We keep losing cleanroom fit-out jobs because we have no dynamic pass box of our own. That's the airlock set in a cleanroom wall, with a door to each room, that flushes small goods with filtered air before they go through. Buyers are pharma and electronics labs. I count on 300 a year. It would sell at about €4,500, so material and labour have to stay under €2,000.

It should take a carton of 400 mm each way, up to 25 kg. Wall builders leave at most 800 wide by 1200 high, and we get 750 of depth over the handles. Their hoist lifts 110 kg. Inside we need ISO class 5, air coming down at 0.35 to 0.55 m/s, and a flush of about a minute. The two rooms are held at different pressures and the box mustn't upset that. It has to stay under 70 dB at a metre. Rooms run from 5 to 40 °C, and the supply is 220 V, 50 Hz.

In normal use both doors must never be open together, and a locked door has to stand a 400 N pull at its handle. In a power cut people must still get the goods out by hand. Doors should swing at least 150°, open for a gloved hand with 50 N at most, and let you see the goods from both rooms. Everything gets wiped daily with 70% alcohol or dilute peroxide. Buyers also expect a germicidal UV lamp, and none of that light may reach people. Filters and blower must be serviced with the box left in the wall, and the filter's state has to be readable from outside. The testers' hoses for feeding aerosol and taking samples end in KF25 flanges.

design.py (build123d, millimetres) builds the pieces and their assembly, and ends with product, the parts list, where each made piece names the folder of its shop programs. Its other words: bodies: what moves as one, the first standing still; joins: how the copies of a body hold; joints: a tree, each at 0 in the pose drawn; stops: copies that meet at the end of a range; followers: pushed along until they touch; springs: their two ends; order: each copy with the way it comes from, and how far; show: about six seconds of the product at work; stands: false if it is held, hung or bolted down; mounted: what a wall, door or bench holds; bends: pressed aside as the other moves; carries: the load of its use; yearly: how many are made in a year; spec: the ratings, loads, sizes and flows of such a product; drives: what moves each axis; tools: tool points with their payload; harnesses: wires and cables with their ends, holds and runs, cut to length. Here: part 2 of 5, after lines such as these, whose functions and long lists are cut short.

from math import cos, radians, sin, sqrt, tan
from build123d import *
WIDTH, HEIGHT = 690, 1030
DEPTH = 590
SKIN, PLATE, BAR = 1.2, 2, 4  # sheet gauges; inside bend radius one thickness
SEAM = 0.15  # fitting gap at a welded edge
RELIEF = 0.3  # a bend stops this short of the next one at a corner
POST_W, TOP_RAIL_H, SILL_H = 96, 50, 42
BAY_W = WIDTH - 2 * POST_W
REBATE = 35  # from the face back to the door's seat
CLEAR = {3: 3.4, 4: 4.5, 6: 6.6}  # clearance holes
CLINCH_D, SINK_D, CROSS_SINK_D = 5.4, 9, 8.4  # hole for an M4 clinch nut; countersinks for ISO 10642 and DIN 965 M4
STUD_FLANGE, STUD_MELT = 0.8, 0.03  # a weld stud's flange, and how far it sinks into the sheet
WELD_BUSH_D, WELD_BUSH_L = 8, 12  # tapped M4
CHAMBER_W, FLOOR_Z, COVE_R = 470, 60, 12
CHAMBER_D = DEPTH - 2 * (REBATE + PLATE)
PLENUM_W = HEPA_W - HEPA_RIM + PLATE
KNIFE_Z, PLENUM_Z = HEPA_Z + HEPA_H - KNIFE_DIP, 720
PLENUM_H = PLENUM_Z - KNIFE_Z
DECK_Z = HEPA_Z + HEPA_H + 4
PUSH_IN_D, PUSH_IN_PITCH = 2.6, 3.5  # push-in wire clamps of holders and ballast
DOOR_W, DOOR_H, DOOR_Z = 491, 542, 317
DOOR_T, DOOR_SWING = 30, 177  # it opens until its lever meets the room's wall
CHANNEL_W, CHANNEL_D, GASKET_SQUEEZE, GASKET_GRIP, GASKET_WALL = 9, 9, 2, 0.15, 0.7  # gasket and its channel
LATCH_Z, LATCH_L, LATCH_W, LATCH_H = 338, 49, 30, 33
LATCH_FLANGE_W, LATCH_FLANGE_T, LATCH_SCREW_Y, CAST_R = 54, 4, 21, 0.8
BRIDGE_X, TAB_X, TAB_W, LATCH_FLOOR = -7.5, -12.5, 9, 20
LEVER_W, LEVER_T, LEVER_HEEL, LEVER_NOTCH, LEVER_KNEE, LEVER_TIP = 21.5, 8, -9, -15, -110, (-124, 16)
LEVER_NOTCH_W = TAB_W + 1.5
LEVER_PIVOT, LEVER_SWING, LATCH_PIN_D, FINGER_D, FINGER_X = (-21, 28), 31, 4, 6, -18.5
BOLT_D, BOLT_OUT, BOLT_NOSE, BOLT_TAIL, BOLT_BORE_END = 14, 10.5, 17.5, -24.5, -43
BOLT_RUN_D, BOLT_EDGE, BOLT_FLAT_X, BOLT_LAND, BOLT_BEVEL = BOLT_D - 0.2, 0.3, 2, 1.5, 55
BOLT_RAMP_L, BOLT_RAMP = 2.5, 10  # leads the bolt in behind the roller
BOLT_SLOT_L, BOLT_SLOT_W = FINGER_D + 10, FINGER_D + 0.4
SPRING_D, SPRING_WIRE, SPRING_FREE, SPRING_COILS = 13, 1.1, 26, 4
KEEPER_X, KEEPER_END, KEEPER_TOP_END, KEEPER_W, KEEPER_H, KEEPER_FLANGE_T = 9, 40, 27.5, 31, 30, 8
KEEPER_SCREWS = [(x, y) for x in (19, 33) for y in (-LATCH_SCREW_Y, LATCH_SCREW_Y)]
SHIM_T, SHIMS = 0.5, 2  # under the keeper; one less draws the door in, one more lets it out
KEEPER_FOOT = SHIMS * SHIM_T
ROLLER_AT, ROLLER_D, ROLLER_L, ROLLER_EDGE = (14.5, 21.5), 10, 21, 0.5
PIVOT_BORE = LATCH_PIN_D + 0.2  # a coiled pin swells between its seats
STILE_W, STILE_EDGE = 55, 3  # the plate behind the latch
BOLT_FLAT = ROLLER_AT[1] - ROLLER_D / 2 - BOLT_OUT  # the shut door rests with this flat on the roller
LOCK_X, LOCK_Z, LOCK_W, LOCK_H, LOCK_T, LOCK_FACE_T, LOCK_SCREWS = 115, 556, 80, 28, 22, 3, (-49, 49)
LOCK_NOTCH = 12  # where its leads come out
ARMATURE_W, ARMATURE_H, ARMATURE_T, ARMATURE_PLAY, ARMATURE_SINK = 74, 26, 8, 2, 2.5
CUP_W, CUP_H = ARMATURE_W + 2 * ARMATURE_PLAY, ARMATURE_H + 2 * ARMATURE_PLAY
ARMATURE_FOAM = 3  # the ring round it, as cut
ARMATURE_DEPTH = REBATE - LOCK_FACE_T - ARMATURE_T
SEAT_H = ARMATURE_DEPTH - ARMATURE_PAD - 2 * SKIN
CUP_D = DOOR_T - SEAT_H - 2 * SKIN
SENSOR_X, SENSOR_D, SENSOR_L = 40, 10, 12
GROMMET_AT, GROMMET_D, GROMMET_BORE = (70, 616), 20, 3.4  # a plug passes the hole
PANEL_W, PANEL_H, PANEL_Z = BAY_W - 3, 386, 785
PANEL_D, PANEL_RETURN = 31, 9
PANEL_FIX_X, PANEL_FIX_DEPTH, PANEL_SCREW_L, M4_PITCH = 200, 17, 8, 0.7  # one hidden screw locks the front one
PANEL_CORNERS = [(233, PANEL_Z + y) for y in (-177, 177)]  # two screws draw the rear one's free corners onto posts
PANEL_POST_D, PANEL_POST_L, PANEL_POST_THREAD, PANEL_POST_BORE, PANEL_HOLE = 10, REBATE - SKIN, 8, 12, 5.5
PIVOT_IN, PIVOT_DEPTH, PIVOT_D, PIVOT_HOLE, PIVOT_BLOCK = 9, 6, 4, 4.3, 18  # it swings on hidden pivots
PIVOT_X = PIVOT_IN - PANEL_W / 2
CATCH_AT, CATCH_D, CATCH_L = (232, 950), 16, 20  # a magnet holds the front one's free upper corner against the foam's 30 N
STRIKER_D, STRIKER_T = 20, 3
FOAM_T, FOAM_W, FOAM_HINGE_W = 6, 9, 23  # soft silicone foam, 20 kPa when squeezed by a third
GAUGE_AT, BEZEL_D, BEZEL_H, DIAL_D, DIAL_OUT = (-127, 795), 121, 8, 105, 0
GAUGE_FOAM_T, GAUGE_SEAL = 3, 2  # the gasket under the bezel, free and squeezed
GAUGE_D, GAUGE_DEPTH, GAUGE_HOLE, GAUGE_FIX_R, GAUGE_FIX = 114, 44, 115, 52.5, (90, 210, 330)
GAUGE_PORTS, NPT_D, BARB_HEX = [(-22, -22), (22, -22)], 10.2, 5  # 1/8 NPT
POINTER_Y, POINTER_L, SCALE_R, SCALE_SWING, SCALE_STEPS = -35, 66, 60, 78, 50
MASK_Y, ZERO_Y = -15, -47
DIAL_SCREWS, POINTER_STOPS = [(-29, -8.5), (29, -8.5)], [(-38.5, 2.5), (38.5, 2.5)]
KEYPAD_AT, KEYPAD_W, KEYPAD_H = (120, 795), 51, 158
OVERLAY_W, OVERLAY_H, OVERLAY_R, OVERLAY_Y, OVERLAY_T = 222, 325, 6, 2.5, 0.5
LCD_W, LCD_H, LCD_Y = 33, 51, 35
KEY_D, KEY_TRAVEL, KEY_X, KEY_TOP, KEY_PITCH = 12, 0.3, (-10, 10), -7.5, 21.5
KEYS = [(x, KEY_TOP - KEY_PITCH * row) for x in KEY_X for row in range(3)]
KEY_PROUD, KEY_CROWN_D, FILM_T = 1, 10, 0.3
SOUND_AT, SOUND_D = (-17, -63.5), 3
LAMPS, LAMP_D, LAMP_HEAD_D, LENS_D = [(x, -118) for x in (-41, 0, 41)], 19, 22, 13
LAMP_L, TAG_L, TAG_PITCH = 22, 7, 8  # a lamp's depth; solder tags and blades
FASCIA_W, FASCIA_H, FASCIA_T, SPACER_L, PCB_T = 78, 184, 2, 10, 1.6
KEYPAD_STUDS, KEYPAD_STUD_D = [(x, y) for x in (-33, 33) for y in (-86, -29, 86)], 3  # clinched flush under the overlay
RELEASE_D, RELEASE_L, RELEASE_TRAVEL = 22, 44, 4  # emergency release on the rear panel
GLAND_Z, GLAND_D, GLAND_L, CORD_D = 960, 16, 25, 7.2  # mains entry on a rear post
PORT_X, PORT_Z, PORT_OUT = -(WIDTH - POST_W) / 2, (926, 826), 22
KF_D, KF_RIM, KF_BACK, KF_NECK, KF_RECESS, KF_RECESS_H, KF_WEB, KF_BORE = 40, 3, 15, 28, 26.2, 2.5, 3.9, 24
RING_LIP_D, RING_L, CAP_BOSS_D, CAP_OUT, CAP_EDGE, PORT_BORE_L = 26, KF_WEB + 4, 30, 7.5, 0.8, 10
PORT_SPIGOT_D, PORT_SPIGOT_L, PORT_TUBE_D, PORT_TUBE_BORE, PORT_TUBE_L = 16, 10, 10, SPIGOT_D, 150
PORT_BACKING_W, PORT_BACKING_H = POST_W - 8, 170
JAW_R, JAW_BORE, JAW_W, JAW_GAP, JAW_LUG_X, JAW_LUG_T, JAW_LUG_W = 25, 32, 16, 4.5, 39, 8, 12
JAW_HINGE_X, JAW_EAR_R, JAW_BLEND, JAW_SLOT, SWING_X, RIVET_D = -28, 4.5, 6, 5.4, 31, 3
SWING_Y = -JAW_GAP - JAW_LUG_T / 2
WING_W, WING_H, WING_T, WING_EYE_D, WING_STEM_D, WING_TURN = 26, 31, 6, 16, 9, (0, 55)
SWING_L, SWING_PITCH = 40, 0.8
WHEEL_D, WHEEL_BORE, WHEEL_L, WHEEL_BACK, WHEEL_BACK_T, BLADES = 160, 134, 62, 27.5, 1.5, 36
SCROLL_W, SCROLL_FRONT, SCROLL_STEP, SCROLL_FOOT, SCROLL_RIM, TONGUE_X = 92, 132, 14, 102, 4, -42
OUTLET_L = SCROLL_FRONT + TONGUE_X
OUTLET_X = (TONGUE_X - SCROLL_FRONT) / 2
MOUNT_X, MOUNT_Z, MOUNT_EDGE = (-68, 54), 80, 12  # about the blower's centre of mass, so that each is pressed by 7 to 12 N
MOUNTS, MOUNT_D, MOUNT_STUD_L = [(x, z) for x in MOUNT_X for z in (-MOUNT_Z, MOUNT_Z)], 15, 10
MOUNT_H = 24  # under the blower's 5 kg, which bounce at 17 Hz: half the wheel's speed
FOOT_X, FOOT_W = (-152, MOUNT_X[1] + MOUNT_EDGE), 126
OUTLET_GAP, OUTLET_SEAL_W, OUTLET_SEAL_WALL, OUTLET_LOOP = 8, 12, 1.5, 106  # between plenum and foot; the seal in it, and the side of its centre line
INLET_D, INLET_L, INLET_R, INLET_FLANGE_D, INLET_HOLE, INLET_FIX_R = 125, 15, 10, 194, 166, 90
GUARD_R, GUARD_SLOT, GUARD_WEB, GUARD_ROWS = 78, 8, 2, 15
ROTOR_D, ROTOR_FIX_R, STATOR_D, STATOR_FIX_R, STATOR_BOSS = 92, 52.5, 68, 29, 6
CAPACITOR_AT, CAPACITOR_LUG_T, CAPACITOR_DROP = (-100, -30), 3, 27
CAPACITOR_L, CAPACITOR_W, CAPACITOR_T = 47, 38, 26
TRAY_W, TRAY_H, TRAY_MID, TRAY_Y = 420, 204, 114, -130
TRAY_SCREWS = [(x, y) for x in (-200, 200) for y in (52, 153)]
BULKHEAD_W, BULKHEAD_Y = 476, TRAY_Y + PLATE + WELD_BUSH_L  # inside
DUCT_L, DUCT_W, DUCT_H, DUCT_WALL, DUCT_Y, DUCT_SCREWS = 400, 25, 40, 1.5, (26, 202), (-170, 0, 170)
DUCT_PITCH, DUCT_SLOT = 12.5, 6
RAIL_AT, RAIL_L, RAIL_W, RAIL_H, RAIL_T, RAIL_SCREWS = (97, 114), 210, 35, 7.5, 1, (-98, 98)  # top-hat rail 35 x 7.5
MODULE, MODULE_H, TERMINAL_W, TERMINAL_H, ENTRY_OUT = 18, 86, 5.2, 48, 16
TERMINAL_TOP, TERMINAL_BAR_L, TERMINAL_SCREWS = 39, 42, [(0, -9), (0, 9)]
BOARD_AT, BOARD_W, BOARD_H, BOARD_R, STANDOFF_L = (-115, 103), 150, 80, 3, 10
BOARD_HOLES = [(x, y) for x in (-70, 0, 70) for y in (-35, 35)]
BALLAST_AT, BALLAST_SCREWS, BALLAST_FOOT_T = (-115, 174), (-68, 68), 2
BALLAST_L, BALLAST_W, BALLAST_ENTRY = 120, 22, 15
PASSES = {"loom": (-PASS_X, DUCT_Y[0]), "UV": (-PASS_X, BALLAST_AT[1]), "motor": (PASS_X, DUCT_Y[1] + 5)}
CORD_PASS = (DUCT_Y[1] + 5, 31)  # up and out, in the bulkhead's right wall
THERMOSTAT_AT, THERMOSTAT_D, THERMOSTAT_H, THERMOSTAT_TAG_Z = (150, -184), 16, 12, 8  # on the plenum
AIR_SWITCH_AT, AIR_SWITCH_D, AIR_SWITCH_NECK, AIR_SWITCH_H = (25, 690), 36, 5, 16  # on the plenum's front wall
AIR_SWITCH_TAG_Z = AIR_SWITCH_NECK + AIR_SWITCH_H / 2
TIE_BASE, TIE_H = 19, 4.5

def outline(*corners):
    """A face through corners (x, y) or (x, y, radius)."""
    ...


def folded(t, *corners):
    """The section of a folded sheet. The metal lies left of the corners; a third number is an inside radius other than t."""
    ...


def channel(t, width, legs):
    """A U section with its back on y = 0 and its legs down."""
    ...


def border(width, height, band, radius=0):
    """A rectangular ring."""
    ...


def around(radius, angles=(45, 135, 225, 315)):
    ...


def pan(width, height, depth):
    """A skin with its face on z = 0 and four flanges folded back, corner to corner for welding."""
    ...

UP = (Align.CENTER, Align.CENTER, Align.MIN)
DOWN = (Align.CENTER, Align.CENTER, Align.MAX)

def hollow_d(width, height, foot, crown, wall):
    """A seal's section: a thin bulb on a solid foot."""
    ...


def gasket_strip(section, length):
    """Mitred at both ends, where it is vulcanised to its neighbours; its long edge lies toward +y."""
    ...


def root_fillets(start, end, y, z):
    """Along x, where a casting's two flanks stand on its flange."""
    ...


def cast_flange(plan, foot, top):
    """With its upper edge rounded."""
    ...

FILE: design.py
def latch_lever_casting():
    """At rest its pad lies on the base; pulled, its heel does. Its finger draws the bolt."""
    (x, z), swing, under = LEVER_PIVOT, radians(LEVER_SWING), LATCH_H - LEVER_T
    heel = [(at, z - (z - LATCH_FLOOR) / cos(swing) + (at - x) * tan(swing)) for at in (x + 7, LEVER_HEEL)]
    pad = [(-46, under, 3), (-41, LATCH_FLOOR), (-35, LATCH_FLOOR), (-32, heel[0][1])]
    tip = [(LEVER_KNEE, LATCH_H, 3), (*LEVER_TIP, 1), (LEVER_TIP[0] + 4, LEVER_TIP[1] - 3, 1.5), (LEVER_KNEE + 3, under, 4)]
    with BuildPart() as part:
        extrude(Plane.XZ * outline(*heel, (LEVER_HEEL, LATCH_H), *tip, *pad), LEVER_W / 2, both=True)
        flanks = part.faces().filter_by(Axis.Y)
        chamfer(flanks.edges(), 0.6)
        with Locations((LEVER_NOTCH, 0)):
            Box(20, LEVER_NOTCH_W, 2 * LATCH_H, align=(Align.MIN, Align.CENTER, Align.MIN), mode=Mode.SUBTRACT)
        with Locations((FINGER_X, 0, BOLT_OUT)):
            Cylinder(FINGER_D / 2, under - BOLT_OUT, align=UP)
            Sphere(FINGER_D / 2, arc_size2=0, align=DOWN)
        fillet(part.edges().filter_by(GeomType.CIRCLE).filter_by(lambda e: abs(e.arc_center.X - FINGER_X) < 0.01).group_by(Axis.Z)[-1], CAST_R)
    return part.part


def make_latch_lever():
    with BuildPart() as part:
        add(latch_lever_casting())
        with Locations(Plane.XZ), Locations(LEVER_PIVOT):
            Hole(PIVOT_BORE / 2)
    return part.part


def make_latch_bolt():
    """Along x. Its bevel rides over the roller as the door shuts; its ramp runs in behind it, and its flat bears there."""
    r, lip = BOLT_D / 2, BOLT_FLAT - BOLT_LAND
    with BuildPart() as part:
        with BuildSketch(Plane.YZ.offset(BOLT_TAIL)):
            Circle(BOLT_RUN_D / 2)
        extrude(amount=BOLT_NOSE - BOLT_TAIL)
        chamfer(part.edges().sort_by(Axis.X)[0], BOLT_EDGE)
        ramp = [(BOLT_NOSE - BOLT_RAMP_L, BOLT_FLAT), (BOLT_NOSE, BOLT_FLAT - BOLT_RAMP_L * tan(radians(BOLT_RAMP)))]
        flat = outline((BOLT_FLAT_X, BOLT_FLAT), *ramp, (BOLT_NOSE, r), (BOLT_FLAT_X, r))
        bevel = outline((BOLT_NOSE, lip), (BOLT_NOSE - (lip + r) / tan(radians(BOLT_BEVEL)), -r), (BOLT_NOSE, -r))
        for cut in (flat, bevel):
            extrude(Plane.XZ * cut, r, both=True, mode=Mode.SUBTRACT)
        with BuildSketch(), Locations((FINGER_X - FINGER_D / 2, 0)):  # lets the bolt go in while the lever rests
            SlotOverall(BOLT_SLOT_L, BOLT_SLOT_W, align=(Align.MIN, Align.CENTER))
        extrude(amount=r, both=True, mode=Mode.SUBTRACT)
    return part.part


def make_latch_spring():
    return sleeve(SPRING_D, SPRING_D - 2 * SPRING_WIRE, BOLT_TAIL - BOLT_BORE_END)


def keeper_plan():
    wing = LATCH_FLANGE_W / 2
    return outline((KEEPER_X + 3, -wing, 2), (KEEPER_END, -wing, 2), (KEEPER_END, wing, 2), (KEEPER_X + 3, wing, 2))


def keeper_throat():
    """For roller and bolt."""
    with BuildSketch() as throat:
        RectangleRounded(2 * ROLLER_AT[0] + ROLLER_D + 2, ROLLER_L + 1, 1)
    return throat.sketch


def keeper_casting():
    heel = KEEPER_END - 1
    with BuildPart() as part:
        body = outline((KEEPER_X, KEEPER_FOOT), (heel, KEEPER_FOOT), (heel, KEEPER_FLANGE_T + 2, 3), (KEEPER_TOP_END, KEEPER_H, 4), (KEEPER_X, KEEPER_H, 3))
        extrude(Plane.XZ * body, KEEPER_W / 2, both=True)
        fillet(part.faces().filter_by(Axis.Y).edges().filter_by(lambda e: e.center().Z > KEEPER_FOOT + 0.01), CAST_R)
        add(cast_flange(keeper_plan(), KEEPER_FOOT, KEEPER_FLANGE_T))
        add(root_fillets(KEEPER_X + 4, heel - 1, KEEPER_W / 2, KEEPER_FLANGE_T))
        extrude(keeper_throat(), KEEPER_H, mode=Mode.SUBTRACT)
    return part.part


def make_keeper():
    with BuildPart() as part:
        add(keeper_casting())
        with Locations(Plane.XZ), Locations(ROLLER_AT):
            Hole(LATCH_PIN_D / 2)
        with Locations((0, 0, KEEPER_FLANGE_T)), Locations(KEEPER_SCREWS):
            CounterSinkHole(CLEAR[4] / 2, CROSS_SINK_D / 2, KEEPER_FLANGE_T, 90)
    return part.part


def make_keeper_shim():
    with BuildPart() as part:
        extrude(keeper_plan(), SHIM_T)
        extrude(keeper_throat(), SHIM_T, mode=Mode.SUBTRACT)
        with Locations(KEEPER_SCREWS):
            Hole(CLEAR[4] / 2)
    return part.part


def make_keeper_roller():
    with BuildPart() as part:
        Cylinder(ROLLER_D / 2, ROLLER_L)
        chamfer(part.edges().filter_by(GeomType.CIRCLE), ROLLER_EDGE)
        Hole(PIVOT_BORE / 2)
    return part.part


# ---------------------------------------------------------------- interlock
def make_lock_magnet():
    """A mortise electromagnet: three poles, potted flush in its face plate. Its bond contact closes only while it holds the armature."""
    with BuildPart() as part:
        Box(LOCK_W, LOCK_H, LOCK_T, align=DOWN)
        with Locations((-LOCK_W / 2, LOCK_H / 2, -LOCK_T)):
            Box(2 * LOCK_NOTCH, 2 * LOCK_NOTCH, 2 * LOCK_NOTCH, mode=Mode.SUBTRACT)
        with BuildSketch():
            RectangleRounded(LOCK_W + 36, LOCK_H + 4, 3)
        extrude(amount=LOCK_FACE_T)
        with Locations((0, 0, LOCK_FACE_T)):
            with GridLocations(0, 11, 1, 2):
                Box(ARMATURE_W - 6, 5, 0.3, align=DOWN, mode=Mode.SUBTRACT)
            with Locations([(x, 0) for x in LOCK_SCREWS]):
                CounterSinkHole(CLEAR[4] / 2, SINK_D / 2, LOCK_FACE_T, 90)
    return part.part


def make_armature():
    # It slides on its screw, whose head lies deep in it and takes the lock's pull; here it moves as one with the door
    with BuildPart() as part:
        with BuildSketch():
            RectangleRounded(ARMATURE_W, ARMATURE_H, 1)
        extrude(amount=ARMATURE_T)
        with Locations((0, 0, ARMATURE_T - ARMATURE_SINK)):
            CounterSinkHole(CLEAR[4] / 2, SINK_D / 2, ARMATURE_T, 90)
    return part.part


def make_armature_cup():
    """Seam-welded behind the inner skin, it shuts the hollow of the door off from the chamber."""
    with BuildPart() as part:
        add(pan(CUP_W + 2 * SKIN, CUP_H + 2 * SKIN, CUP_D))
        Hole(CLEAR[6] / 2)
    return part.part


def make_armature_gasket():
    """Soft foam, stuck round the armature and flush with the skin; it lets the armature slide and tilt. At its free width; the cup squeezes it by a third."""
    with BuildPart() as part:
        with BuildSketch():
            RectangleRounded(ARMATURE_W + 2 * ARMATURE_FOAM, ARMATURE_H + 2 * ARMATURE_FOAM, 3)
            RectangleRounded(ARMATURE_W, ARMATURE_H, 1, mode=Mode.SUBTRACT)
        extrude(amount=-ARMATURE_FOAM)
    return part.part


def make_armature_seat():
    """A channel across the door; with the outer skin it forms a box that bears the lock's 600 N."""
    with BuildPart() as part:
        extrude(Plane.YZ * channel(PLATE, ARMATURE_H, SEAT_H), DOOR_W / 2 - STILE_EDGE, both=True)
        with Locations((-LOCK_X, 0)):
            Hole(CLINCH_D / 2)
    return part.part


def door_contact(sheet):
    """The capsule of a reed switch or of its magnet; its barb snaps behind the sheet."""
    r = SENSOR_D / 2 - 0.05
    with BuildPart() as part:
        revolve(Plane.XZ * outline((0, -SENSOR_L), (r, -SENSOR_L, 1), (r, -sheet - 3), (r + 0.45, -sheet), (r, -sheet), (r, 0), (r + 1.5, 0), (r + 1.5, 1), (0, 1)))
    return part.part


def make_door_sensor():
    """With a socket in its back, whose plug passes the sensor's hole."""
    with BuildPart() as part:
        add(door_contact(PLATE))
        with Locations((0, 0, -SENSOR_L)):
            Box(6, 4.7, 4.6, align=UP, mode=Mode.SUBTRACT)
    return part.part


def grommet(sheet, bore):
    # Slit on one side, it goes round a cable that is laid; the slit is left out
    with BuildPart() as part:
        Cylinder(GROMMET_D / 2 + 2, sheet + 4)
        fillet(part.edges().filter_by(GeomType.CIRCLE), 1)
        Cylinder(GROMMET_D, sheet, mode=Mode.SUBTRACT)
        Cylinder(GROMMET_D / 2, sheet)
        Hole(bore / 2)
    return part.part


# ---------------------------------------------------------------- upper panels
def upper_panel(instrument_d):
    with BuildPart() as part:
        add(pan(PANEL_W, PANEL_H, PANEL_D))
        with Locations((-PANEL_W / 2, 0, -PANEL_D)):  # the edge by the pivots is folded in and glides onto the gasket
            Box(2 * SKIN, PANEL_H - 2 * SKIN, 4 * SKIN, mode=Mode.SUBTRACT)
        runner = folded(SKIN, (0, 3 * SKIN), (0, 0), (PANEL_RETURN, 0))
        extrude(Pos(-PANEL_W / 2, 0, -PANEL_D) * (Plane.XZ * runner), PANEL_H / 2 - SKIN - SEAM, both=True)
        with BuildSketch(), Locations((0, -PANEL_Z)):
            with Locations(GAUGE_AT):
                Circle(instrument_d / 2)
            with Locations(KEYPAD_AT):
                RectangleRounded(KEYPAD_W, KEYPAD_H, 2)
                with Locations(LAMPS):
                    Circle(LAMP_D / 2 + 0.1)
                with Locations(KEYPAD_STUDS):  # cut with the window, they set the keypad true in it
                    Circle(KEYPAD_STUD_D / 2)
        extrude(amount=-SKIN, mode=Mode.SUBTRACT)
        with Locations(Plane.XZ), Locations((PIVOT_X, -PIVOT_DEPTH)):
            Hole(PIVOT_HOLE / 2)
    return part.part


def make_front_panel():
    with BuildPart() as part:
        add(upper_panel(GAUGE_HOLE))
        with BuildSketch(Plane.XZ), Locations((PANEL_FIX_X, -PANEL_FIX_DEPTH)):  # under the screw's head
            SlotOverall(6, CLEAR[4])
        extrude(amount=PANEL_H / 2, mode=Mode.SUBTRACT)
    return part.part


def make_rear_panel():
    # It shuts the blower's suction room: two pivots and two screws clamp its four corners
    with BuildPart() as part:
        add(upper_panel(RELEASE_D + 0.3))
        with Locations((0, -PANEL_Z)), Locations(PANEL_CORNERS):
            Hole(PANEL_HOLE / 2)
    return part.part


def make_panel_gasket():
    # At its free thickness; the panel's edge squeezes it by a third
    height = 2 * (HEIGHT - TOP_RAIL_H - PANEL_Z)
    with BuildPart() as part:
        with BuildSketch():
            RectangleRounded(BAY_W, height, 1)
            with Locations(((FOAM_HINGE_W - FOAM_W) / 2, 0)):
                Rectangle(BAY_W - FOAM_HINGE_W - FOAM_W, height - 2 * FOAM_W, mode=Mode.SUBTRACT)
        extrude(amount=FOAM_T)
    return part.part


def make_catch_magnet():
    with BuildPart() as part:
        Cylinder(CATCH_D / 2, CATCH_L, align=UP)
        Cylinder(4 / 2, 6, align=DOWN)
    return part.part


def make_catch_striker():
    # Of magnetic stainless steel, laser-welded behind the front panel
    with BuildPart() as part:
        Cylinder(STRIKER_D / 2, STRIKER_T, align=DOWN)
    return part.part


def make_overlay():
    with BuildPart() as part:
        with BuildSketch():
            with Locations((0, OVERLAY_Y)):
                RectangleRounded(OVERLAY_W, OVERLAY_H, OVERLAY_R)
            RectangleRounded(KEYPAD_W, KEYPAD_H, 2, mode=Mode.SUBTRACT)
        extrude(amount=OVERLAY_T)
        with Locations(LAMPS):
            Hole(LAMP_D / 2 + 0.1)
    return part.part


def key_bosses(grow):
    """The room under the membrane's keys, or the keys with their film."""
    slope = (KEY_D - KEY_CROWN_D) / 2 / KEY_PROUD
    wider = grow * (sqrt(1 + slope ** 2) - slope)
    with BuildPart() as part, Locations((0, 0, grow)), Locations(KEYS):
        Cone(KEY_D / 2 + wider, KEY_CROWN_D / 2 + wider, KEY_PROUD, align=UP)
    return part.part


def make_keypad_membrane():
    """One clear film over keys, display and sound hole, embossed at each key, and bonded to the fascia and all round to the panel."""
    with BuildPart() as part:
        Box(FASCIA_W, FASCIA_H, FILM_T, align=UP)
        add(key_bosses(FILM_T))
        add(key_bosses(0), mode=Mode.SUBTRACT)
        with Locations(KEYPAD_STUDS):
            Hole(CLEAR[KEYPAD_STUD_D] / 2)
    return part.part


def make_keypad_fascia():
    """Backs the membrane and guides the key caps."""
    with BuildPart() as part:
        with BuildSketch():
            RectangleRounded(FASCIA_W, FASCIA_H, 3)
            with Locations((0, LCD_Y)):
                RectangleRounded(LCD_W, LCD_H, 1, mode=Mode.SUBTRACT)
        extrude(amount=-FASCIA_T)
        with Locations(KEYS):
            Hole(KEY_D / 2)
        with Locations(SOUND_AT):
            Hole(SOUND_D / 2)
        with Locations(KEYPAD_STUDS):
            Hole(CLEAR[KEYPAD_STUD_D] / 2)
    return part.part


def bare_board(width, height, holes):
    with BuildPart() as part:
        with BuildSketch():
            RectangleRounded(width, height, BOARD_R)
        extrude(amount=PCB_T)
        with Locations(holes):
            Hole(CLEAR[3] / 2)
    return part.part


def make_keypad_board():
    return bare_board(FASCIA_W, FASCIA_H, KEYPAD_STUDS)


def make_display():
    with BuildPart() as part:
        Box(LCD_W + 7, LCD_H + 9, SPACER_L - 0.5, align=UP)
        Box(LCD_W - 1, LCD_H - 1, SPACER_L + 0.5, align=UP)
    return part.part


def make_key_switch():
    with BuildPart() as part:
        Box(12, 12, 3.5, align=UP)
        Box(3.8, 3.8, 7.3, align=UP)
    return part.part


def make_key_cap():
    foot = 3.5 + KEY_TRAVEL
    with BuildPart() as part:
        with Locations((0, 0, foot)):
            Cylinder(KEY_D / 2 - 0.4, SPACER_L + FASCIA_T + KEY_PROUD - foot, align=UP)
            fillet(part.edges().sort_by(Axis.Z)[-1], 1.5)
            Box(3.9, 3.9, 4, align=UP, mode=Mode.SUBTRACT)
    return part.part


def make_lamp_body():
    head, lens = LAMP_HEAD_D / 2, LENS_D / 2
    with BuildPart() as part:
        revolve(Plane.XZ * outline((0, -LAMP_L), (8, -LAMP_L), (8, -14), (LAMP_D / 2, -14), (LAMP_D / 2, 0), (head, 0), (head, 0.6), (head - 2.5, 2.5), (lens + 1, 2.5), (lens, 1), (0, 1)))
        add(make_lamp_lens(), mode=Mode.SUBTRACT)
        with Locations((0, 0, -LAMP_L)), GridLocations(TAG_PITCH, 0, 2, 1):
            Box(0.5, 2.8, TAG_L, align=DOWN)
    return part.part


def make_lamp_lens():
    with BuildPart() as part:
        Cylinder(LENS_D / 2, 4)
        fillet(part.edges().sort_by(Axis.Z)[-1], 0.8)
        Cylinder(LENS_D / 2 + 1, 2, align=DOWN)  # its collar lies behind the bezel
    return part.part


def make_release_body():
    with BuildPart() as part:
        Cylinder(29 / 2, 8, align=UP)
        Cylinder(RELEASE_D / 2, 16, align=DOWN)
        Box(18, 12, RELEASE_L, align=DOWN)
        with Locations((0, 0, -RELEASE_L)), GridLocations(TAG_PITCH, 0, 3, 1):
            Box(0.5, 2.8, TAG_L, align=DOWN)
        with Locations((0, 0, 8)):
            Hole(16 / 2, 14)
    return part.part


def make_release_button():
    with BuildPart() as part:
        revolve(Plane.XZ * outline((0, -1), (7.95, -1), (7.95, 8 + RELEASE_TRAVEL), (20, 8 + RELEASE_TRAVEL), (20, 23, 6), (0, 23)))
    return part.part


# the gauge, about the middle of its dial
def make_gauge_case():
    rim, dial = BEZEL_D / 2, DIAL_D / 2
    with BuildPart() as part:
        revolve(Plane.XZ * outline((0, -GAUGE_DEPTH), (GAUGE_D / 2, -GAUGE_DEPTH, 1), (GAUGE_D / 2, 0), (rim, 0), (rim - 1, BEZEL_H, 3), (dial, BEZEL_H), (dial, DIAL_OUT - 1), (0, DIAL_OUT - 1)))
        with Locations((0, POINTER_Y)):
            Hole(2.1 / 2, 8)
        with Locations((0, 0, -GAUGE_DEPTH)):
            with Locations(around(GAUGE_FIX_R, GAUGE_FIX)):
                Hole(4 / 2, 9)
            with Locations(GAUGE_PORTS):
                Hole(NPT_D / 2, 10)
    return part.part


def make_gauge_dial():
    """0 to 500 Pa in steps of 10."""
    with BuildPart() as part:
        Cylinder(DIAL_D / 2, 1, align=DOWN)
        with BuildSketch():
            for step in range(SCALE_STEPS + 1):
                with Locations(Pos(0, POINTER_Y) * Rot(0, 0, SCALE_SWING * (step / SCALE_STEPS - 0.5)) * Pos(0, SCALE_R)):
                    Rectangle(0.5, 4 if step % 5 else 6.5, align=(Align.CENTER, Align.MIN))
        extrude(amount=-0.4, mode=Mode.SUBTRACT)
        with Locations((0, POINTER_Y)):
            Hole(2)
        with Locations(DIAL_SCREWS):
            Cone(2.5, 1.8, 1.4, align=UP)
    return part.part


def make_gauge_pointer():
    with BuildPart() as part:
        extrude(outline((-0.7, -6), (0.7, -6), (0.4, POINTER_L), (-0.4, POINTER_L)), 0.6)
        Cylinder(3, 0.6, align=UP)
        Cylinder(1, DIAL_OUT + 10, align=DOWN)
    return part.part


def make_pointer_stop():
    with BuildPart() as part:
        with BuildSketch():
            SlotOverall(7, 4)
        extrude(amount=3)
    return part.part


def make_gauge_mask():
    """The frosted lower part of the cover, over the movement."""
    with BuildPart() as part:
        with BuildSketch():
            Circle(DIAL_D / 2)
            with Locations((0, MASK_Y)):
                Rectangle(DIAL_D, DIAL_D, align=(Align.CENTER, Align.MIN), mode=Mode.SUBTRACT)
        extrude(amount=-1.5)
        extrude(Pos(0, MASK_Y - 10) * border(17, 14, 1, 1.5), -0.5, mode=Mode.SUBTRACT)
        with Locations((0, ZERO_Y)):
            Hole(3)
    return part.part


def make_gauge_window():
    with BuildPart() as part:
        Cylinder(DIAL_D / 2, 2, align=DOWN)
        with Locations((0, ZERO_Y)):
            Hole(3)
    return part.part


def make_zero_adjuster():
    with BuildPart() as part:
        Cylinder(3, BEZEL_H - DIAL_OUT, align=DOWN)
        Cylinder(4, 1.5, align=UP)
        with Locations((0, 0, 1.5)):
            Box(8, 1, 2, rotation=(0, 0, 60), mode=Mode.SUBTRACT)
    return part.part


def make_gauge_gasket():
    # Seals the gauge's hole and keeps the lugs tight. At its free thickness
    return sleeve(BEZEL_D, GAUGE_D, GAUGE_FOAM_T)


def make_gauge_lug():
    # Screwed to the gauge's back, it bears on the panel from behind
    with BuildPart() as part:
        extrude(Plane.XZ * folded(PLATE, (-8, -PLATE), (13, -PLATE), (13, GAUGE_DEPTH - GAUGE_SEAL - SKIN)), 7, both=True)
        Hole(CLEAR[4] / 2, PLATE)
    return part.part


def make_hose_barb():
    # 1/8 NPT, for hose of 5 bore
    with BuildPart() as part:
        with BuildSketch():
            RegularPolygon(12 / 2, 6, major_radius=False)
        extrude(amount=BARB_HEX)
        revolve(Plane.XZ * outline((0, -7), (NPT_D / 2, -7), (NPT_D / 2, 0), (2.6, BARB_HEX), (2.6, 13), (3, 14), (2.3, 19), (0, 19)))
        Hole(1.5)
    return part.part


# ---------------------------------------------------------------- test ports, about the middle of the seal
def flange_back(radius):
    """How far a flange's sloping back lies from the middle of the seal."""
    return KF_WEB / 2 + KF_RIM + (KF_D / 2 - radius) * tan(radians(KF_BACK))


def make_port_ferrule():
    """KF25 flange on a neck that is welded into the post."""
    face, neck, spigot, end = -KF_WEB / 2, KF_NECK / 2, PORT_SPIGOT_D / 2, -PORT_OUT - PORT_SPIGOT_L
    with BuildPart() as part:
        revolve(Plane.XZ * outline((0, face), (KF_D / 2, face), (KF_D / 2, -flange_back(KF_D / 2)), (neck, -flange_back(neck)), (neck, -PORT_OUT), (spigot, -PORT_OUT), (spigot, end), (0, end)))
        with Locations((0, 0, face)):
            Hole(KF_RECESS / 2, KF_RECESS_H)
            Hole(KF_BORE / 2, PORT_BORE_L)
        Hole(PORT_TUBE_BORE / 2)
        with Locations((0, 0, end)):
            Hole(PORT_TUBE_D / 2 + 0.05, PORT_SPIGOT_L)
    return part.part


def make_port_backing():
    # Behind the post, it bears a knock on the ports
    with BuildPart() as part:
        with BuildSketch():
            RectangleRounded(PORT_BACKING_W, PORT_BACKING_H, 3)
        extrude(amount=-PLATE)
        with GridLocations(0, PORT_Z[0] - PORT_Z[1], 1, 2):
            Hole(PORT_SPIGOT_D / 2 + 0.1)
    return part.part


def make_port_tube():
    return sleeve(PORT_TUBE_D, PORT_TUBE_BORE, PORT_TUBE_L)


def make_port_cap():
    """KF25 blank flange."""
    face, boss = KF_WEB / 2, CAP_BOSS_D / 2
    with BuildPart() as part:
        revolve(Plane.XZ * outline((0, face), (KF_D / 2, face), (KF_D / 2, flange_back(KF_D / 2)), (boss, flange_back(boss)), (boss, CAP_OUT), (0, CAP_OUT)))
        chamfer(part.edges().filter_by(GeomType.CIRCLE).sort_by(Axis.Z)[-1], CAP_EDGE)
        with Locations((0, 0, face)):
            Hole(KF_RECESS / 2, KF_RECESS_H)
    return part.part


def make_centring_ring():
    # KF25
    with BuildPart() as part:
        Cylinder(RING_LIP_D / 2, RING_L)
        Cylinder(KF_NECK / 2, KF_WEB)
        Hole(KF_BORE / 2)
    return part.part


def make_port_o_ring():
    with BuildPart() as part:
        Torus((KF_NECK + 5) / 2, 5 / 2)
    return part.part


def clamp_half(ear_w):
    """Half a ring with a 15 degree groove, a hinge ear at one end and a slotted lug at the other."""
    root, bore, x = KF_D / 2 + 2.25, JAW_BORE / 2, JAW_HINGE_X
    with BuildPart() as part:
        Cylinder(JAW_R, JAW_W)
        fillet(part.edges().filter_by(GeomType.CIRCLE), 1.8)
        split(bisect_by=Plane.XZ.offset(-JAW_GAP), keep=Keep.BOTTOM)
        extrude(outline((bore, JAW_GAP), (JAW_LUG_X, JAW_GAP, 1), (JAW_LUG_X, JAW_GAP + JAW_LUG_T, 1.5), (bore, JAW_GAP + JAW_LUG_T)), JAW_LUG_W / 2, both=True)
        fillet(part.edges().filter_by(Axis.Z).sort_by_distance((JAW_R, JAW_GAP + JAW_LUG_T, 0))[0], JAW_BLEND)
        with BuildSketch():
            with Locations((x, 0)):
                Circle(JAW_EAR_R)
            add(outline((x - 3.6, 2.7), (x + 3.6, -2.7), (x + 7, JAW_GAP), (x + 11, 18)))
        extrude(amount=ear_w / 2, both=True)
        groove = [(root, flange_back(root)), (bore, flange_back(bore)), (bore, JAW_W), (0, JAW_W)]
        revolve(Plane.XZ * outline(*groove, *[(r, -z) for r, z in groove[::-1]]), mode=Mode.SUBTRACT)
        with Locations((SWING_X - 5.5, 0)):
            Box(JAW_R, JAW_R * 2, JAW_SLOT, align=(Align.MIN, Align.CENTER, Align.CENTER), mode=Mode.SUBTRACT)
    return part.part


def make_clamp_upper_half():
    with BuildPart() as part:
        add(clamp_half(JAW_SLOT - 0.4))
        with Locations((JAW_HINGE_X, 0)):
            Hole(RIVET_D / 2 + 0.05)
    return part.part


def make_clamp_lower_half():
    """Forked for the upper half's ear; its lug carries the swing bolt."""
    with BuildPart() as part:
        add(clamp_half(JAW_LUG_W), rotation=(180, 0, 0))
        with Locations((JAW_HINGE_X + JAW_EAR_R + 0.3, 0)):
            Box(JAW_R, JAW_R * 2, JAW_SLOT, align=(Align.MAX, Align.CENTER, Align.CENTER), mode=Mode.SUBTRACT)
        with Locations((JAW_HINGE_X, 0), (SWING_X, SWING_Y)):
            Hole(RIVET_D / 2 + 0.05)
    return part.part


def make_swing_bolt():
    """Eye bolt M5 x 40, along z from its eye."""
    with BuildPart() as part:
        Cylinder(5, JAW_SLOT - 0.2, rotation=(90, 0, 0))
        Cylinder(5 / 2, SWING_L, align=UP)
        with Locations(Plane.XZ):
            Hole(RIVET_D / 2 + 0.05)
    return part.part


def make_wing_nut():
    """A stem tapped M5 under a flat, pierced grip."""
    half = WING_W / 2
    with BuildPart() as part:
        side = [(3, 10), (half, 19, 8), (half, WING_H, 1)]
        extrude(Plane.XZ * outline(*side, *[(-x, *rest) for x, *rest in side[::-1]]), WING_T / 2, both=True)
        Cylinder(WING_STEM_D / 2, 13, align=UP)
        with Locations(Plane.XZ), Locations((0, WING_H - 1.5 - WING_EYE_D / 2)):
            Hole(WING_EYE_D / 2)
        Hole(5 / 2, 20)
    return part.part


# ---------------------------------------------------------------- blower
def volute(grow):
    """The corners of the scroll's spiral, from the outlet's outer wall round to the bottom."""
    front, top, rear, bottom = (SCROLL_FRONT - k * SCROLL_STEP + grow for k in range(4))
    return [(-front, -SCROLL_FOOT), (-front, top, (front + top) / 2 - 1), (rear, top, (top + rear) / 2 - 1), (rear, -bottom, (rear + bottom) / 2 - 1)]


def make_scroll_wrap():
    spiral = volute(0)
    with BuildPart() as part:
        extrude(folded(SKIN, *spiral, (TONGUE_X, spiral[-1][1], 4), (TONGUE_X, -SCROLL_FOOT)), SCROLL_W / 2, both=True)
    return part.part


def cheek_outline():
    spiral = volute(SKIN + SCROLL_RIM)
    return outline(*spiral[:3], (spiral[3][0], -40, 80), (FOOT_X[1] - 4, -SCROLL_FOOT))


def make_inlet_cheek():
    with BuildPart() as part:
        extrude(cheek_outline(), -PLATE)
        Hole(INLET_HOLE / 2)
        with Locations(around(INLET_FIX_R)):
            Hole(CLINCH_D / 2)
    return part.part


def make_motor_cheek():
    with BuildPart() as part:
        extrude(cheek_outline(), PLATE)
        Hole(28 / 2)
        with Locations(around(STATOR_FIX_R)):
            Hole(CLEAR[4] / 2)
        with Locations(CAPACITOR_AT):
            Hole(CLINCH_D / 2)
    return part.part

def make_scroll_foot():
    """The outlet flange, with two ears cranked up onto the mounts."""
    ear = [(MOUNT_Z + MOUNT_EDGE, MOUNT_H), (FOOT_W / 2, MOUNT_H), (FOOT_W / 2, OUTLET_GAP)]
    half, (front, rear) = FOOT_W / 2 - 2 * PLATE - RELIEF, FOOT_X
    with BuildPart() as part:
        extrude(Plane.YZ.offset(rear) * folded(PLATE, *[(-y, z) for y, z in ear], *ear[::-1]), MOUNT_X[0] - MOUNT_EDGE - rear)
        extrude(Pos(0, 0, OUTLET_GAP) * outline((front, -half, 4), (rear, -half), (rear, half), (front, half, 4)), PLATE)
        with Locations((OUTLET_X, 0, OUTLET_GAP)):
            Box(OUTLET_L, SCROLL_W, PLATE, align=UP, mode=Mode.SUBTRACT)
        with Locations(MOUNTS):
            Hole(5 / 2)
    return part.part


def make_inlet_ring():
    throat = INLET_D / 2 + SKIN
    with BuildPart() as part:
        revolve(Plane.XZ * folded(SKIN, (INLET_FLANGE_D / 2, 0), (throat, 0, INLET_R), (throat, INLET_L)))
        with Locations(around(INLET_FIX_R)):
            Hole(CLEAR[4] / 2)
    return part.part


def make_inlet_guard():
    """Keeps fingers and wires from the wheel while a panel is open."""
    with BuildPart() as part:
        with BuildSketch():
            Circle(INLET_FLANGE_D / 2)
            for row in range(GUARD_ROWS):
                y = (row - (GUARD_ROWS - 1) / 2) * (GUARD_SLOT + GUARD_WEB)
                length = round(sqrt(GUARD_R ** 2 - y ** 2))
                with Locations((0, y)), GridLocations(length + GUARD_WEB, 0, 2, 1):
                    SlotOverall(length, GUARD_SLOT, mode=Mode.SUBTRACT)
        extrude(amount=-PLATE)
        with Locations(around(INLET_FIX_R)):
            Hole(CLEAR[4] / 2)
    return part.part


def outlet_section():
    """Silicone sponge, at its free height. The blower flattens the bulb with only 9 N, so that the mounts carry it."""
    return hollow_d(OUTLET_SEAL_W, OUTLET_GAP + GASKET_SQUEEZE, OUTLET_SEAL_WALL, 5.5, OUTLET_SEAL_WALL)


def make_outlet_gasket():
    return gasket_strip(outlet_section(), OUTLET_LOOP)


def make_rubber_mount():
    with BuildPart() as part:
        Cylinder(MOUNT_D / 2, MOUNT_H, align=UP)
        with Locations((0, 0, MOUNT_H / 2)):
            Cylinder(4 / 2, MOUNT_H + 2 * MOUNT_STUD_L)
    return part.part


def make_motor_stator():
    """From its mounting face."""
    with BuildPart() as part:
        Cylinder(40, 12, align=DOWN)
        Cylinder(STATOR_D / 2, 62, align=DOWN)
        Cylinder(27.8 / 2, STATOR_BOSS, align=UP)
        with Locations(around(STATOR_FIX_R)):
            Hole(4 / 2, 9)
    return part.part


def make_motor_rotor():
    """The can that turns round the stator, with a flange for the wheel."""
    seat = WHEEL_BACK - SCROLL_W / 2
    with BuildPart() as part:
        can, bore, flange = ROTOR_D / 2, STATOR_D / 2 + 0.05, ROTOR_FIX_R + 6
        revolve(Plane.XZ * outline((0, -70), (can, -70, 8), (can, seat), (flange, seat), (flange, -13), (bore, -13), (bore, -62), (0, -62)))
        with Locations(around(ROTOR_FIX_R)):
            Hole(4 / 2)
    return part.part


def make_fan_wheel():
    """Forward-curved blades between a back plate and a rim."""
    inner, outer = WHEEL_BORE / 2, WHEEL_D / 2
    with BuildPart() as part:
        Cylinder(outer, WHEEL_BACK_T, align=DOWN)
        with BuildSketch(), PolarLocations(0, BLADES):
            add(folded(0.6, (inner + 0.5, 0), (inner + 8, -2, 8), (outer - 1, 6)))
        extrude(amount=-WHEEL_L)
        with BuildSketch(Plane.XY.offset(-WHEEL_L)):
            Circle(outer)
            Circle(inner, mode=Mode.SUBTRACT)
        extrude(amount=1)
        Hole(ROTOR_D / 2 + 0.05)
        with Locations(around(ROTOR_FIX_R)):
            Hole(CLEAR[4] / 2)
    return part.part


def make_capacitor():
    with BuildPart() as part:
        with Locations((0, -CAPACITOR_DROP)):
            Box(CAPACITOR_L, CAPACITOR_W, CAPACITOR_T, align=UP)
        fillet(part.edges().filter_by(Axis.Y), 2)
        with Locations(Plane.YZ.offset(-CAPACITOR_L / 2)), Locations((-CAPACITOR_DROP, CAPACITOR_T / 2)), GridLocations(0, TAG_PITCH, 1, 2):
            Box(4.8, 0.8, TAG_L, align=DOWN)
        extrude(outline((-6, -8), (6, -8), (6, 6, 5), (-6, 6, 5)), CAPACITOR_LUG_T)
        Hole(CLEAR[4] / 2)
    return part.part


# ---------------------------------------------------------------- electrical tray
def make_bulkhead():
    """From the deck, over the plenum, to the roof: it parts the electrics behind the front panel from the circulating air."""
    half, front = BULKHEAD_W / 2, -CHAMBER_D / 2
    with BuildPart() as part:
        extrude(folded(SKIN, (-half, front), (-half, BULKHEAD_Y), (half, BULKHEAD_Y), (half, front)), HEIGHT - SKIN - DECK_Z - PLATE)
        with Locations((0, 0, PLENUM_Z - DECK_Z - PLATE)):
            Box(PLENUM_W + 2 * SEAM, CHAMBER_D, PLENUM_H, align=DOWN, mode=Mode.SUBTRACT)
            with Locations(Plane.XZ.offset(-BULKHEAD_Y)), Locations(*PASSES.values()):
                Hole(GROMMET_D / 2, SKIN)
            with Locations(Plane.YZ.offset(half)), Locations((TRAY_Y - CORD_PASS[1], CORD_PASS[0])):
                Hole(GROMMET_D / 2, SKIN)
    return part.part


def make_tray():
    with BuildPart() as part:
        with BuildSketch(), Locations((0, TRAY_MID)):
            RectangleRounded(TRAY_W, TRAY_H, 6)
        extrude(amount=-PLATE)
        with Locations(duct_screws + rail_screws + ballast_screws):
            Hole(CLINCH_D / 2)
        with Locations(TRAY_SCREWS):
            Hole(5 / 2)
        with Locations(BOARD_AT), Locations(BOARD_HOLES):
            Hole(4.2 / 2)
    return part.part


def make_thermostat():
    """A bimetal disc on an M4 stud, which feels the air in the plenum."""
    with BuildPart() as part:
        with BuildSketch():
            RegularPolygon(THERMOSTAT_D / 2, 6, major_radius=False, rotation=30)
        extrude(amount=THERMOSTAT_H)
        Cylinder(4 / 2, 6, align=DOWN)
        with Locations(Plane.YZ.offset(-THERMOSTAT_D / 2)), Locations((0, THERMOSTAT_TAG_Z)), GridLocations(TAG_PITCH, 0, 2, 1):
            Box(0.8, 4.8, TAG_L, align=DOWN)
    return part.part


def make_air_switch():
    """A diaphragm switch on a hollow M5 stud. The plenum's pressure closes it only while air is driven through the filter."""
    with BuildPart() as part:
        with BuildSketch():
            RegularPolygon(10 / 2, 6, major_radius=False)
        extrude(amount=AIR_SWITCH_NECK)
        Cylinder(5 / 2, 6, align=DOWN)
        Hole(1)
        with Locations((0, 0, AIR_SWITCH_NECK)):
            Cylinder(AIR_SWITCH_D / 2, AIR_SWITCH_H, align=UP)
            Box(AIR_SWITCH_D / 2, 2 * TAG_PITCH, AIR_SWITCH_H, align=(Align.MAX, Align.CENTER, Align.MIN))
        with Locations(Plane.YZ.offset(-AIR_SWITCH_D / 2)), Locations((0, AIR_SWITCH_TAG_Z)), GridLocations(TAG_PITCH, 0, 2, 1):
            Box(0.8, 4.8, TAG_L, align=DOWN)
    return part.part


def make_din_rail():
    lip, web = RAIL_W / 2, 27 / 2
    with BuildPart() as part:
        side = [(web, 0), (web, RAIL_H - RAIL_T), (lip, RAIL_H - RAIL_T), (lip, RAIL_H), (web - RAIL_T, RAIL_H), (web - RAIL_T, RAIL_T)]
        extrude(Plane.YZ * outline(*side, *[(-y, z) for y, z in side[::-1]]), RAIL_L / 2, both=True)
        with Locations([(x, 0) for x in RAIL_SCREWS]):
            Hole(5.2 / 2)
    return part.part


def rail_unit(width, height, shoulder, top, nose=45):
    """A housing that snaps behind the rail's lips, from the rail's face."""
    lip = RAIL_W / 2
    side = [(lip, 0), (lip, -1), (lip - 0.6, -1), (lip, -4), (height / 2, -4), (height / 2, shoulder), (nose / 2, shoulder), (nose / 2, top)]
    with BuildPart() as part:
        extrude(Plane.YZ * outline(*side, *[(-y, z) for y, z in side[::-1]]), width / 2, both=True)
    return part.part


def wire_entries(height, places):
    """The mouths of the clamps, in the top and the bottom of a unit on the rail."""
    return [Pos(x, side * height / 2, ENTRY_OUT) * Rot(-90 * side, 0, 0) for x in places for side in (-1, 1)]


def modular_unit(modules):
    """Two screw clamps above and two below."""
    width = modules * MODULE
    with BuildPart() as part:
        add(rail_unit(width, MODULE_H, 44, 60))
        with Locations((0, 0, 44)), GridLocations(width / 2, MODULE_H - 20, 2, 2):
            Hole(2.5, 6)
        with Locations(wire_entries(MODULE_H, (-width / 4, width / 4))):
            Box(5, 6, 10, align=DOWN, mode=Mode.SUBTRACT)
    return part.part


def make_breaker():
    with BuildPart() as part:
        add(modular_unit(2))
        extrude(Plane.YZ * outline((-4, 60), (8, 60), (12, 68), (7, 70)), MODULE - 3, both=True)
    return part.part


def make_contactor():
    return modular_unit(1)


def make_speed_regulator():
    with BuildPart() as part:
        add(modular_unit(2))
        with Locations((0, 0, 60)):
            Cone(9, 8, 12, align=UP)
    return part.part


def make_power_supply():
    return modular_unit(2)


def make_terminal_bar():
    """A terminal's metal: two screw clamps on one bar."""
    with BuildPart() as part:
        with Locations((0, 0, ENTRY_OUT)):
            Box(4, TERMINAL_BAR_L, 5)
            with Locations(TERMINAL_SCREWS):
                Cylinder(1.8, 15, align=UP)
                with Locations((0, 0, 15)):
                    Box(0.6, 2.8, 2, mode=Mode.SUBTRACT)
        with Locations(wire_entries(TERMINAL_BAR_L, [0])):
            Hole(1, 15)
    return part.part


def make_earth_terminal_bar():
    """Its foot bears on the rail, and so earths the tray."""
    with BuildPart() as part:
        add(make_terminal_bar())
        Box(2, 6, ENTRY_OUT, align=UP)
        Box(2, RAIL_W - 2, 3, align=UP)
    return part.part


def terminal_housing(bar):
    with BuildPart() as part:
        add(rail_unit(TERMINAL_W, TERMINAL_H, 30, TERMINAL_TOP, 28))
        add(bar, mode=Mode.SUBTRACT)
        with Locations((0, 0, TERMINAL_TOP)), Locations(TERMINAL_SCREWS):
            Hole(1.8, 10)
        with Locations(wire_entries(TERMINAL_H, [0])):
            Box(4.4, 6, (TERMINAL_H - TERMINAL_BAR_L) / 2, align=DOWN, mode=Mode.SUBTRACT)
        with Locations(wire_entries(TERMINAL_BAR_L, [0])):
            Hole(1, 15)
    return part.part


def make_terminal():
    return terminal_housing(make_terminal_bar())


def make_earth_terminal():
    return terminal_housing(make_earth_terminal_bar())


def make_end_stop():
    return rail_unit(8, 44, 18, 28, 24)


def make_wiring_duct():
    with BuildPart() as part:
        Box(DUCT_L, DUCT_W, DUCT_H, align=UP)
        with Locations((0, 0, DUCT_WALL)):
            Box(DUCT_L, DUCT_W - 2 * DUCT_WALL, DUCT_H, align=UP, mode=Mode.SUBTRACT)
        with Locations((0, 0, 8)), GridLocations(DUCT_PITCH, 0, round(DUCT_L / DUCT_PITCH) - 1, 1):
            Box(DUCT_SLOT, DUCT_W, DUCT_H, align=UP, mode=Mode.SUBTRACT)
        with Locations([(x, 0) for x in DUCT_SCREWS]):
            Hole(5 / 2)
    return part.part


def make_duct_cover():
    with BuildPart() as part:
        with Locations((0, 0, 1.2)):
            Box(DUCT_L, DUCT_W + 2.4, 6, align=DOWN)
        Box(DUCT_L, DUCT_W, 6, align=DOWN, mode=Mode.SUBTRACT)
    return part.part


def make_main_board():
    return bare_board(BOARD_W, BOARD_H, BOARD_HOLES)


def make_ballast():
    """Push-in clamps: four for the tube at the left end, two for the mains at the right."""
    with BuildPart() as part:
        Box(BALLAST_L, BALLAST_W, BALLAST_W, align=UP)
        Box(BALLAST_L + 28, BALLAST_W, BALLAST_FOOT_T, align=UP)
        for side, clamps in ((-1, 4), (1, 2)):
            with Locations(Plane.YZ.offset(side * BALLAST_L / 2)), Locations((0, BALLAST_ENTRY)), GridLocations(PUSH_IN_PITCH, 0, clamps, 1):
                Hole(PUSH_IN_D / 2, 8)
        with Locations([(x, 0) for x in BALLAST_SCREWS]):
            Hole(CLEAR[4] / 2)
    return part.part


def make_gland():
    with BuildPart() as part:
        with BuildSketch(Plane.XY, Plane.XY.offset(5.5), Plane.XY.offset(9), Plane.XY.offset(12.5)):
            RegularPolygon(19 / 2, 6, major_radius=False)
        extrude(amount=3.5)
        revolve(Plane.XZ * outline((0, -8), (GLAND_D / 2, -8), (GLAND_D / 2, 0), (7.6, 3.5), (7.6, 5.5), (9.4, 16), (9.4, GLAND_L, 4), (0, GLAND_L)))
        Hole(CORD_D / 2)
    return part.part


def make_tie_mount():
    """Self-adhesive; the tie passes under its bridge."""
    with BuildPart() as part:
        with BuildSketch():
            RectangleRounded(TIE_BASE, TIE_BASE, 2)
        extrude(amount=1.8)
        Box(9, 9, TIE_H, align=UP)
        with Locations((0, 0, 1.8)):
            Box(4, TIE_BASE, 1.5, align=UP, mode=Mode.SUBTRACT)
    return part.part


# ---------------------------------------------------------------- standard parts
def sleeve(outside, bore, length):
    with BuildPart() as part:
        Cylinder(outside / 2, length, align=UP)
        Hole(bore / 2)
    return part.part


def pin(d, length):
    with BuildPart() as part:
        Cylinder(d / 2, length, align=UP)
        chamfer(part.edges().sort_by(Axis.Z)[-1], d / 10)
    return part.part


def weld_stud(d, length):
    """ISO 13918 PT"""
    with BuildPart() as part:
        add(pin(d, length))
        with Locations((0, 0, STUD_FLANGE)):
            Cylinder((d + 1.5) / 2, STUD_FLANGE + STUD_MELT, align=DOWN)
    return part.part


def weld_bush(length):
    with BuildPart() as part, Locations((0, 0, length)):
        Cylinder(WELD_BUSH_D / 2, length + STUD_MELT, align=DOWN)
        Hole(4 / 2, length - 3)
    return part.part


def make_pivot_screw():
    """ISO 2342 M4 x 8, from its slotted end; the plain half of its shank is the pivot."""
    with BuildPart() as part:
        Cylinder(PIVOT_D / 2, 8, align=DOWN)
        Box(PIVOT_D, 0.6, 2, mode=Mode.SUBTRACT)
    return part.part


def countersunk_screw(length):
    """ISO 10642 M4"""
    with BuildPart() as part:
        Cone(2, 4.48, 2.48, align=DOWN)
        Cylinder(2, length, align=DOWN)
        with BuildSketch():
            RegularPolygon(2.5 / 2, 6, major_radius=False)
        extrude(amount=-1.8, mode=Mode.SUBTRACT)
    return part.part


def cross_screw(length):
    """DIN 965 M4"""
    with BuildPart() as part:
        revolve(Plane.XZ * outline((0, -length), (2, -length), (2, -2.2), (3.75, -0.45), (3.75, 0), (0, 0)))
        for plane in (Plane.XZ, Plane.YZ):
            extrude(plane * outline((-2.2, 0), (-0.8, -2.2), (0.8, -2.2), (2.2, 0)), 0.45, both=True, mode=Mode.SUBTRACT)
    return part.part


def button_screw(length):
    """ISO 7380 M4"""
    with BuildPart() as part:
        revolve(Plane.XZ * outline((0, -length), (2, -length), (2, 0), (3.8, 0), (3.8, 2.2, 1.9), (0, 2.2)))
        with BuildSketch(Plane.XY.offset(2.2)):
            RegularPolygon(2.5 / 2, 6, major_radius=False)
        extrude(amount=-1.5, mode=Mode.SUBTRACT)
    return part.part


def pan_screw(d, length):
    """ISO 7045"""
    head, high = {3: (5.6, 2.4), 4: (8, 3.1)}[d]
    with BuildPart() as part:
        revolve(Plane.XZ * outline((0, -length), (d / 2, -length), (d / 2, 0), (head / 2, 0), (head / 2, high, high / 2), (0, high)))
        with Locations(Pos(0, 0, high), Pos(0, 0, high) * Rot(0, 0, 90)):
            Box(d, d / 5, high, mode=Mode.SUBTRACT)
    return part.part


def nut(d, flats, high):
    with BuildPart() as part:
        with BuildSketch():
            RegularPolygon(flats / 2, 6, major_radius=False)
        extrude(amount=high)
        Hole(d / 2)
    return part.part


def lock_nut(d):
    """ISO 10511"""
    flats, hexagon, high = {3: (5.5, 2.4, 4), 4: (7, 3.2, 5), 6: (10, 5.2, 7)}[d]
    with BuildPart() as part:
        with BuildSketch():
            RegularPolygon(flats / 2, 6, major_radius=False)
        extrude(amount=hexagon)
        Cylinder(flats / 2 - 0.2, high, align=UP)
        Hole(d / 2)
    return part.part


def make_dome_nut():
    """DIN 1587 M6"""
    with BuildPart() as part:
        add(nut(6, 10, 4.8))
        revolve(Plane.XZ * outline((3, 4.8), (4.75, 4.8), (4.75, 12, 4.5), (0, 12), (0, 7.2), (3, 7.2)))
    return part.part


def make_clinch_nut(d=4, body_d=7.9, shank_d=CLINCH_D):
    with BuildPart() as part:
        Cylinder(body_d / 2, 2, align=UP)
        Cylinder(shank_d / 2, 0.9, align=DOWN)
        Hole(d / 2)
    return part.part


def make_rivet():
    head = [(0, 1.8), (2.6, 1.8, 1.7), (2.6, 0), (RIVET_D / 2, 0)]
    with BuildPart() as part:
        revolve(Plane.XZ * outline(*head, *[(r, -JAW_LUG_W - z, *rest) for r, z, *rest in head[::-1]]))
    return part.part


# ---------------------------------------------------------------- places
SIDES, ENDS = ["front", "rear"], [Location(), Rot(0, 0, 180)]  # the rear is the front, and the left the right, turned half round
OVER = Rot(0, 180, 0)
FACE = Location(Plane.XZ.offset(DEPTH / 2))  # x right, y up, z out
WALL = Location(Plane((CHAMBER_W / 2, 0, 0), (0, -1, 0), (-1, 0, 0)))  # y up, z into the chamber
UPWARD, DOWNWARD = Rot(-90, 0, 0), Rot(90, 0, 0)  # on a face: z turned up or down


def both(*places):
    return [end * place for end in ENDS for place in places]


def spots(place, points, z=0, turn=Location()):
    return [place * Pos(x, y, z) * turn for x, y in points]


SEAT = FACE * Pos(0, 0, -REBATE)
DOOR = FACE * Pos(0, DOOR_Z)
DOOR_INSIDE = DOOR * Pos(0, 0, -DOOR_T) * OVER
LATCH = FACE * Pos(DOOR_W / 2, LATCH_Z)
ARMATURE = FACE * Pos(LOCK_X, LOCK_Z, -ARMATURE_DEPTH) * OVER
LOCK = SEAT * Pos(LOCK_X, LOCK_Z)
GAUGE = FACE * Pos(*GAUGE_AT, GAUGE_SEAL)
RELEASE = ENDS[1] * FACE * Pos(*GAUGE_AT)
KEYPAD = FACE * Pos(*KEYPAD_AT)
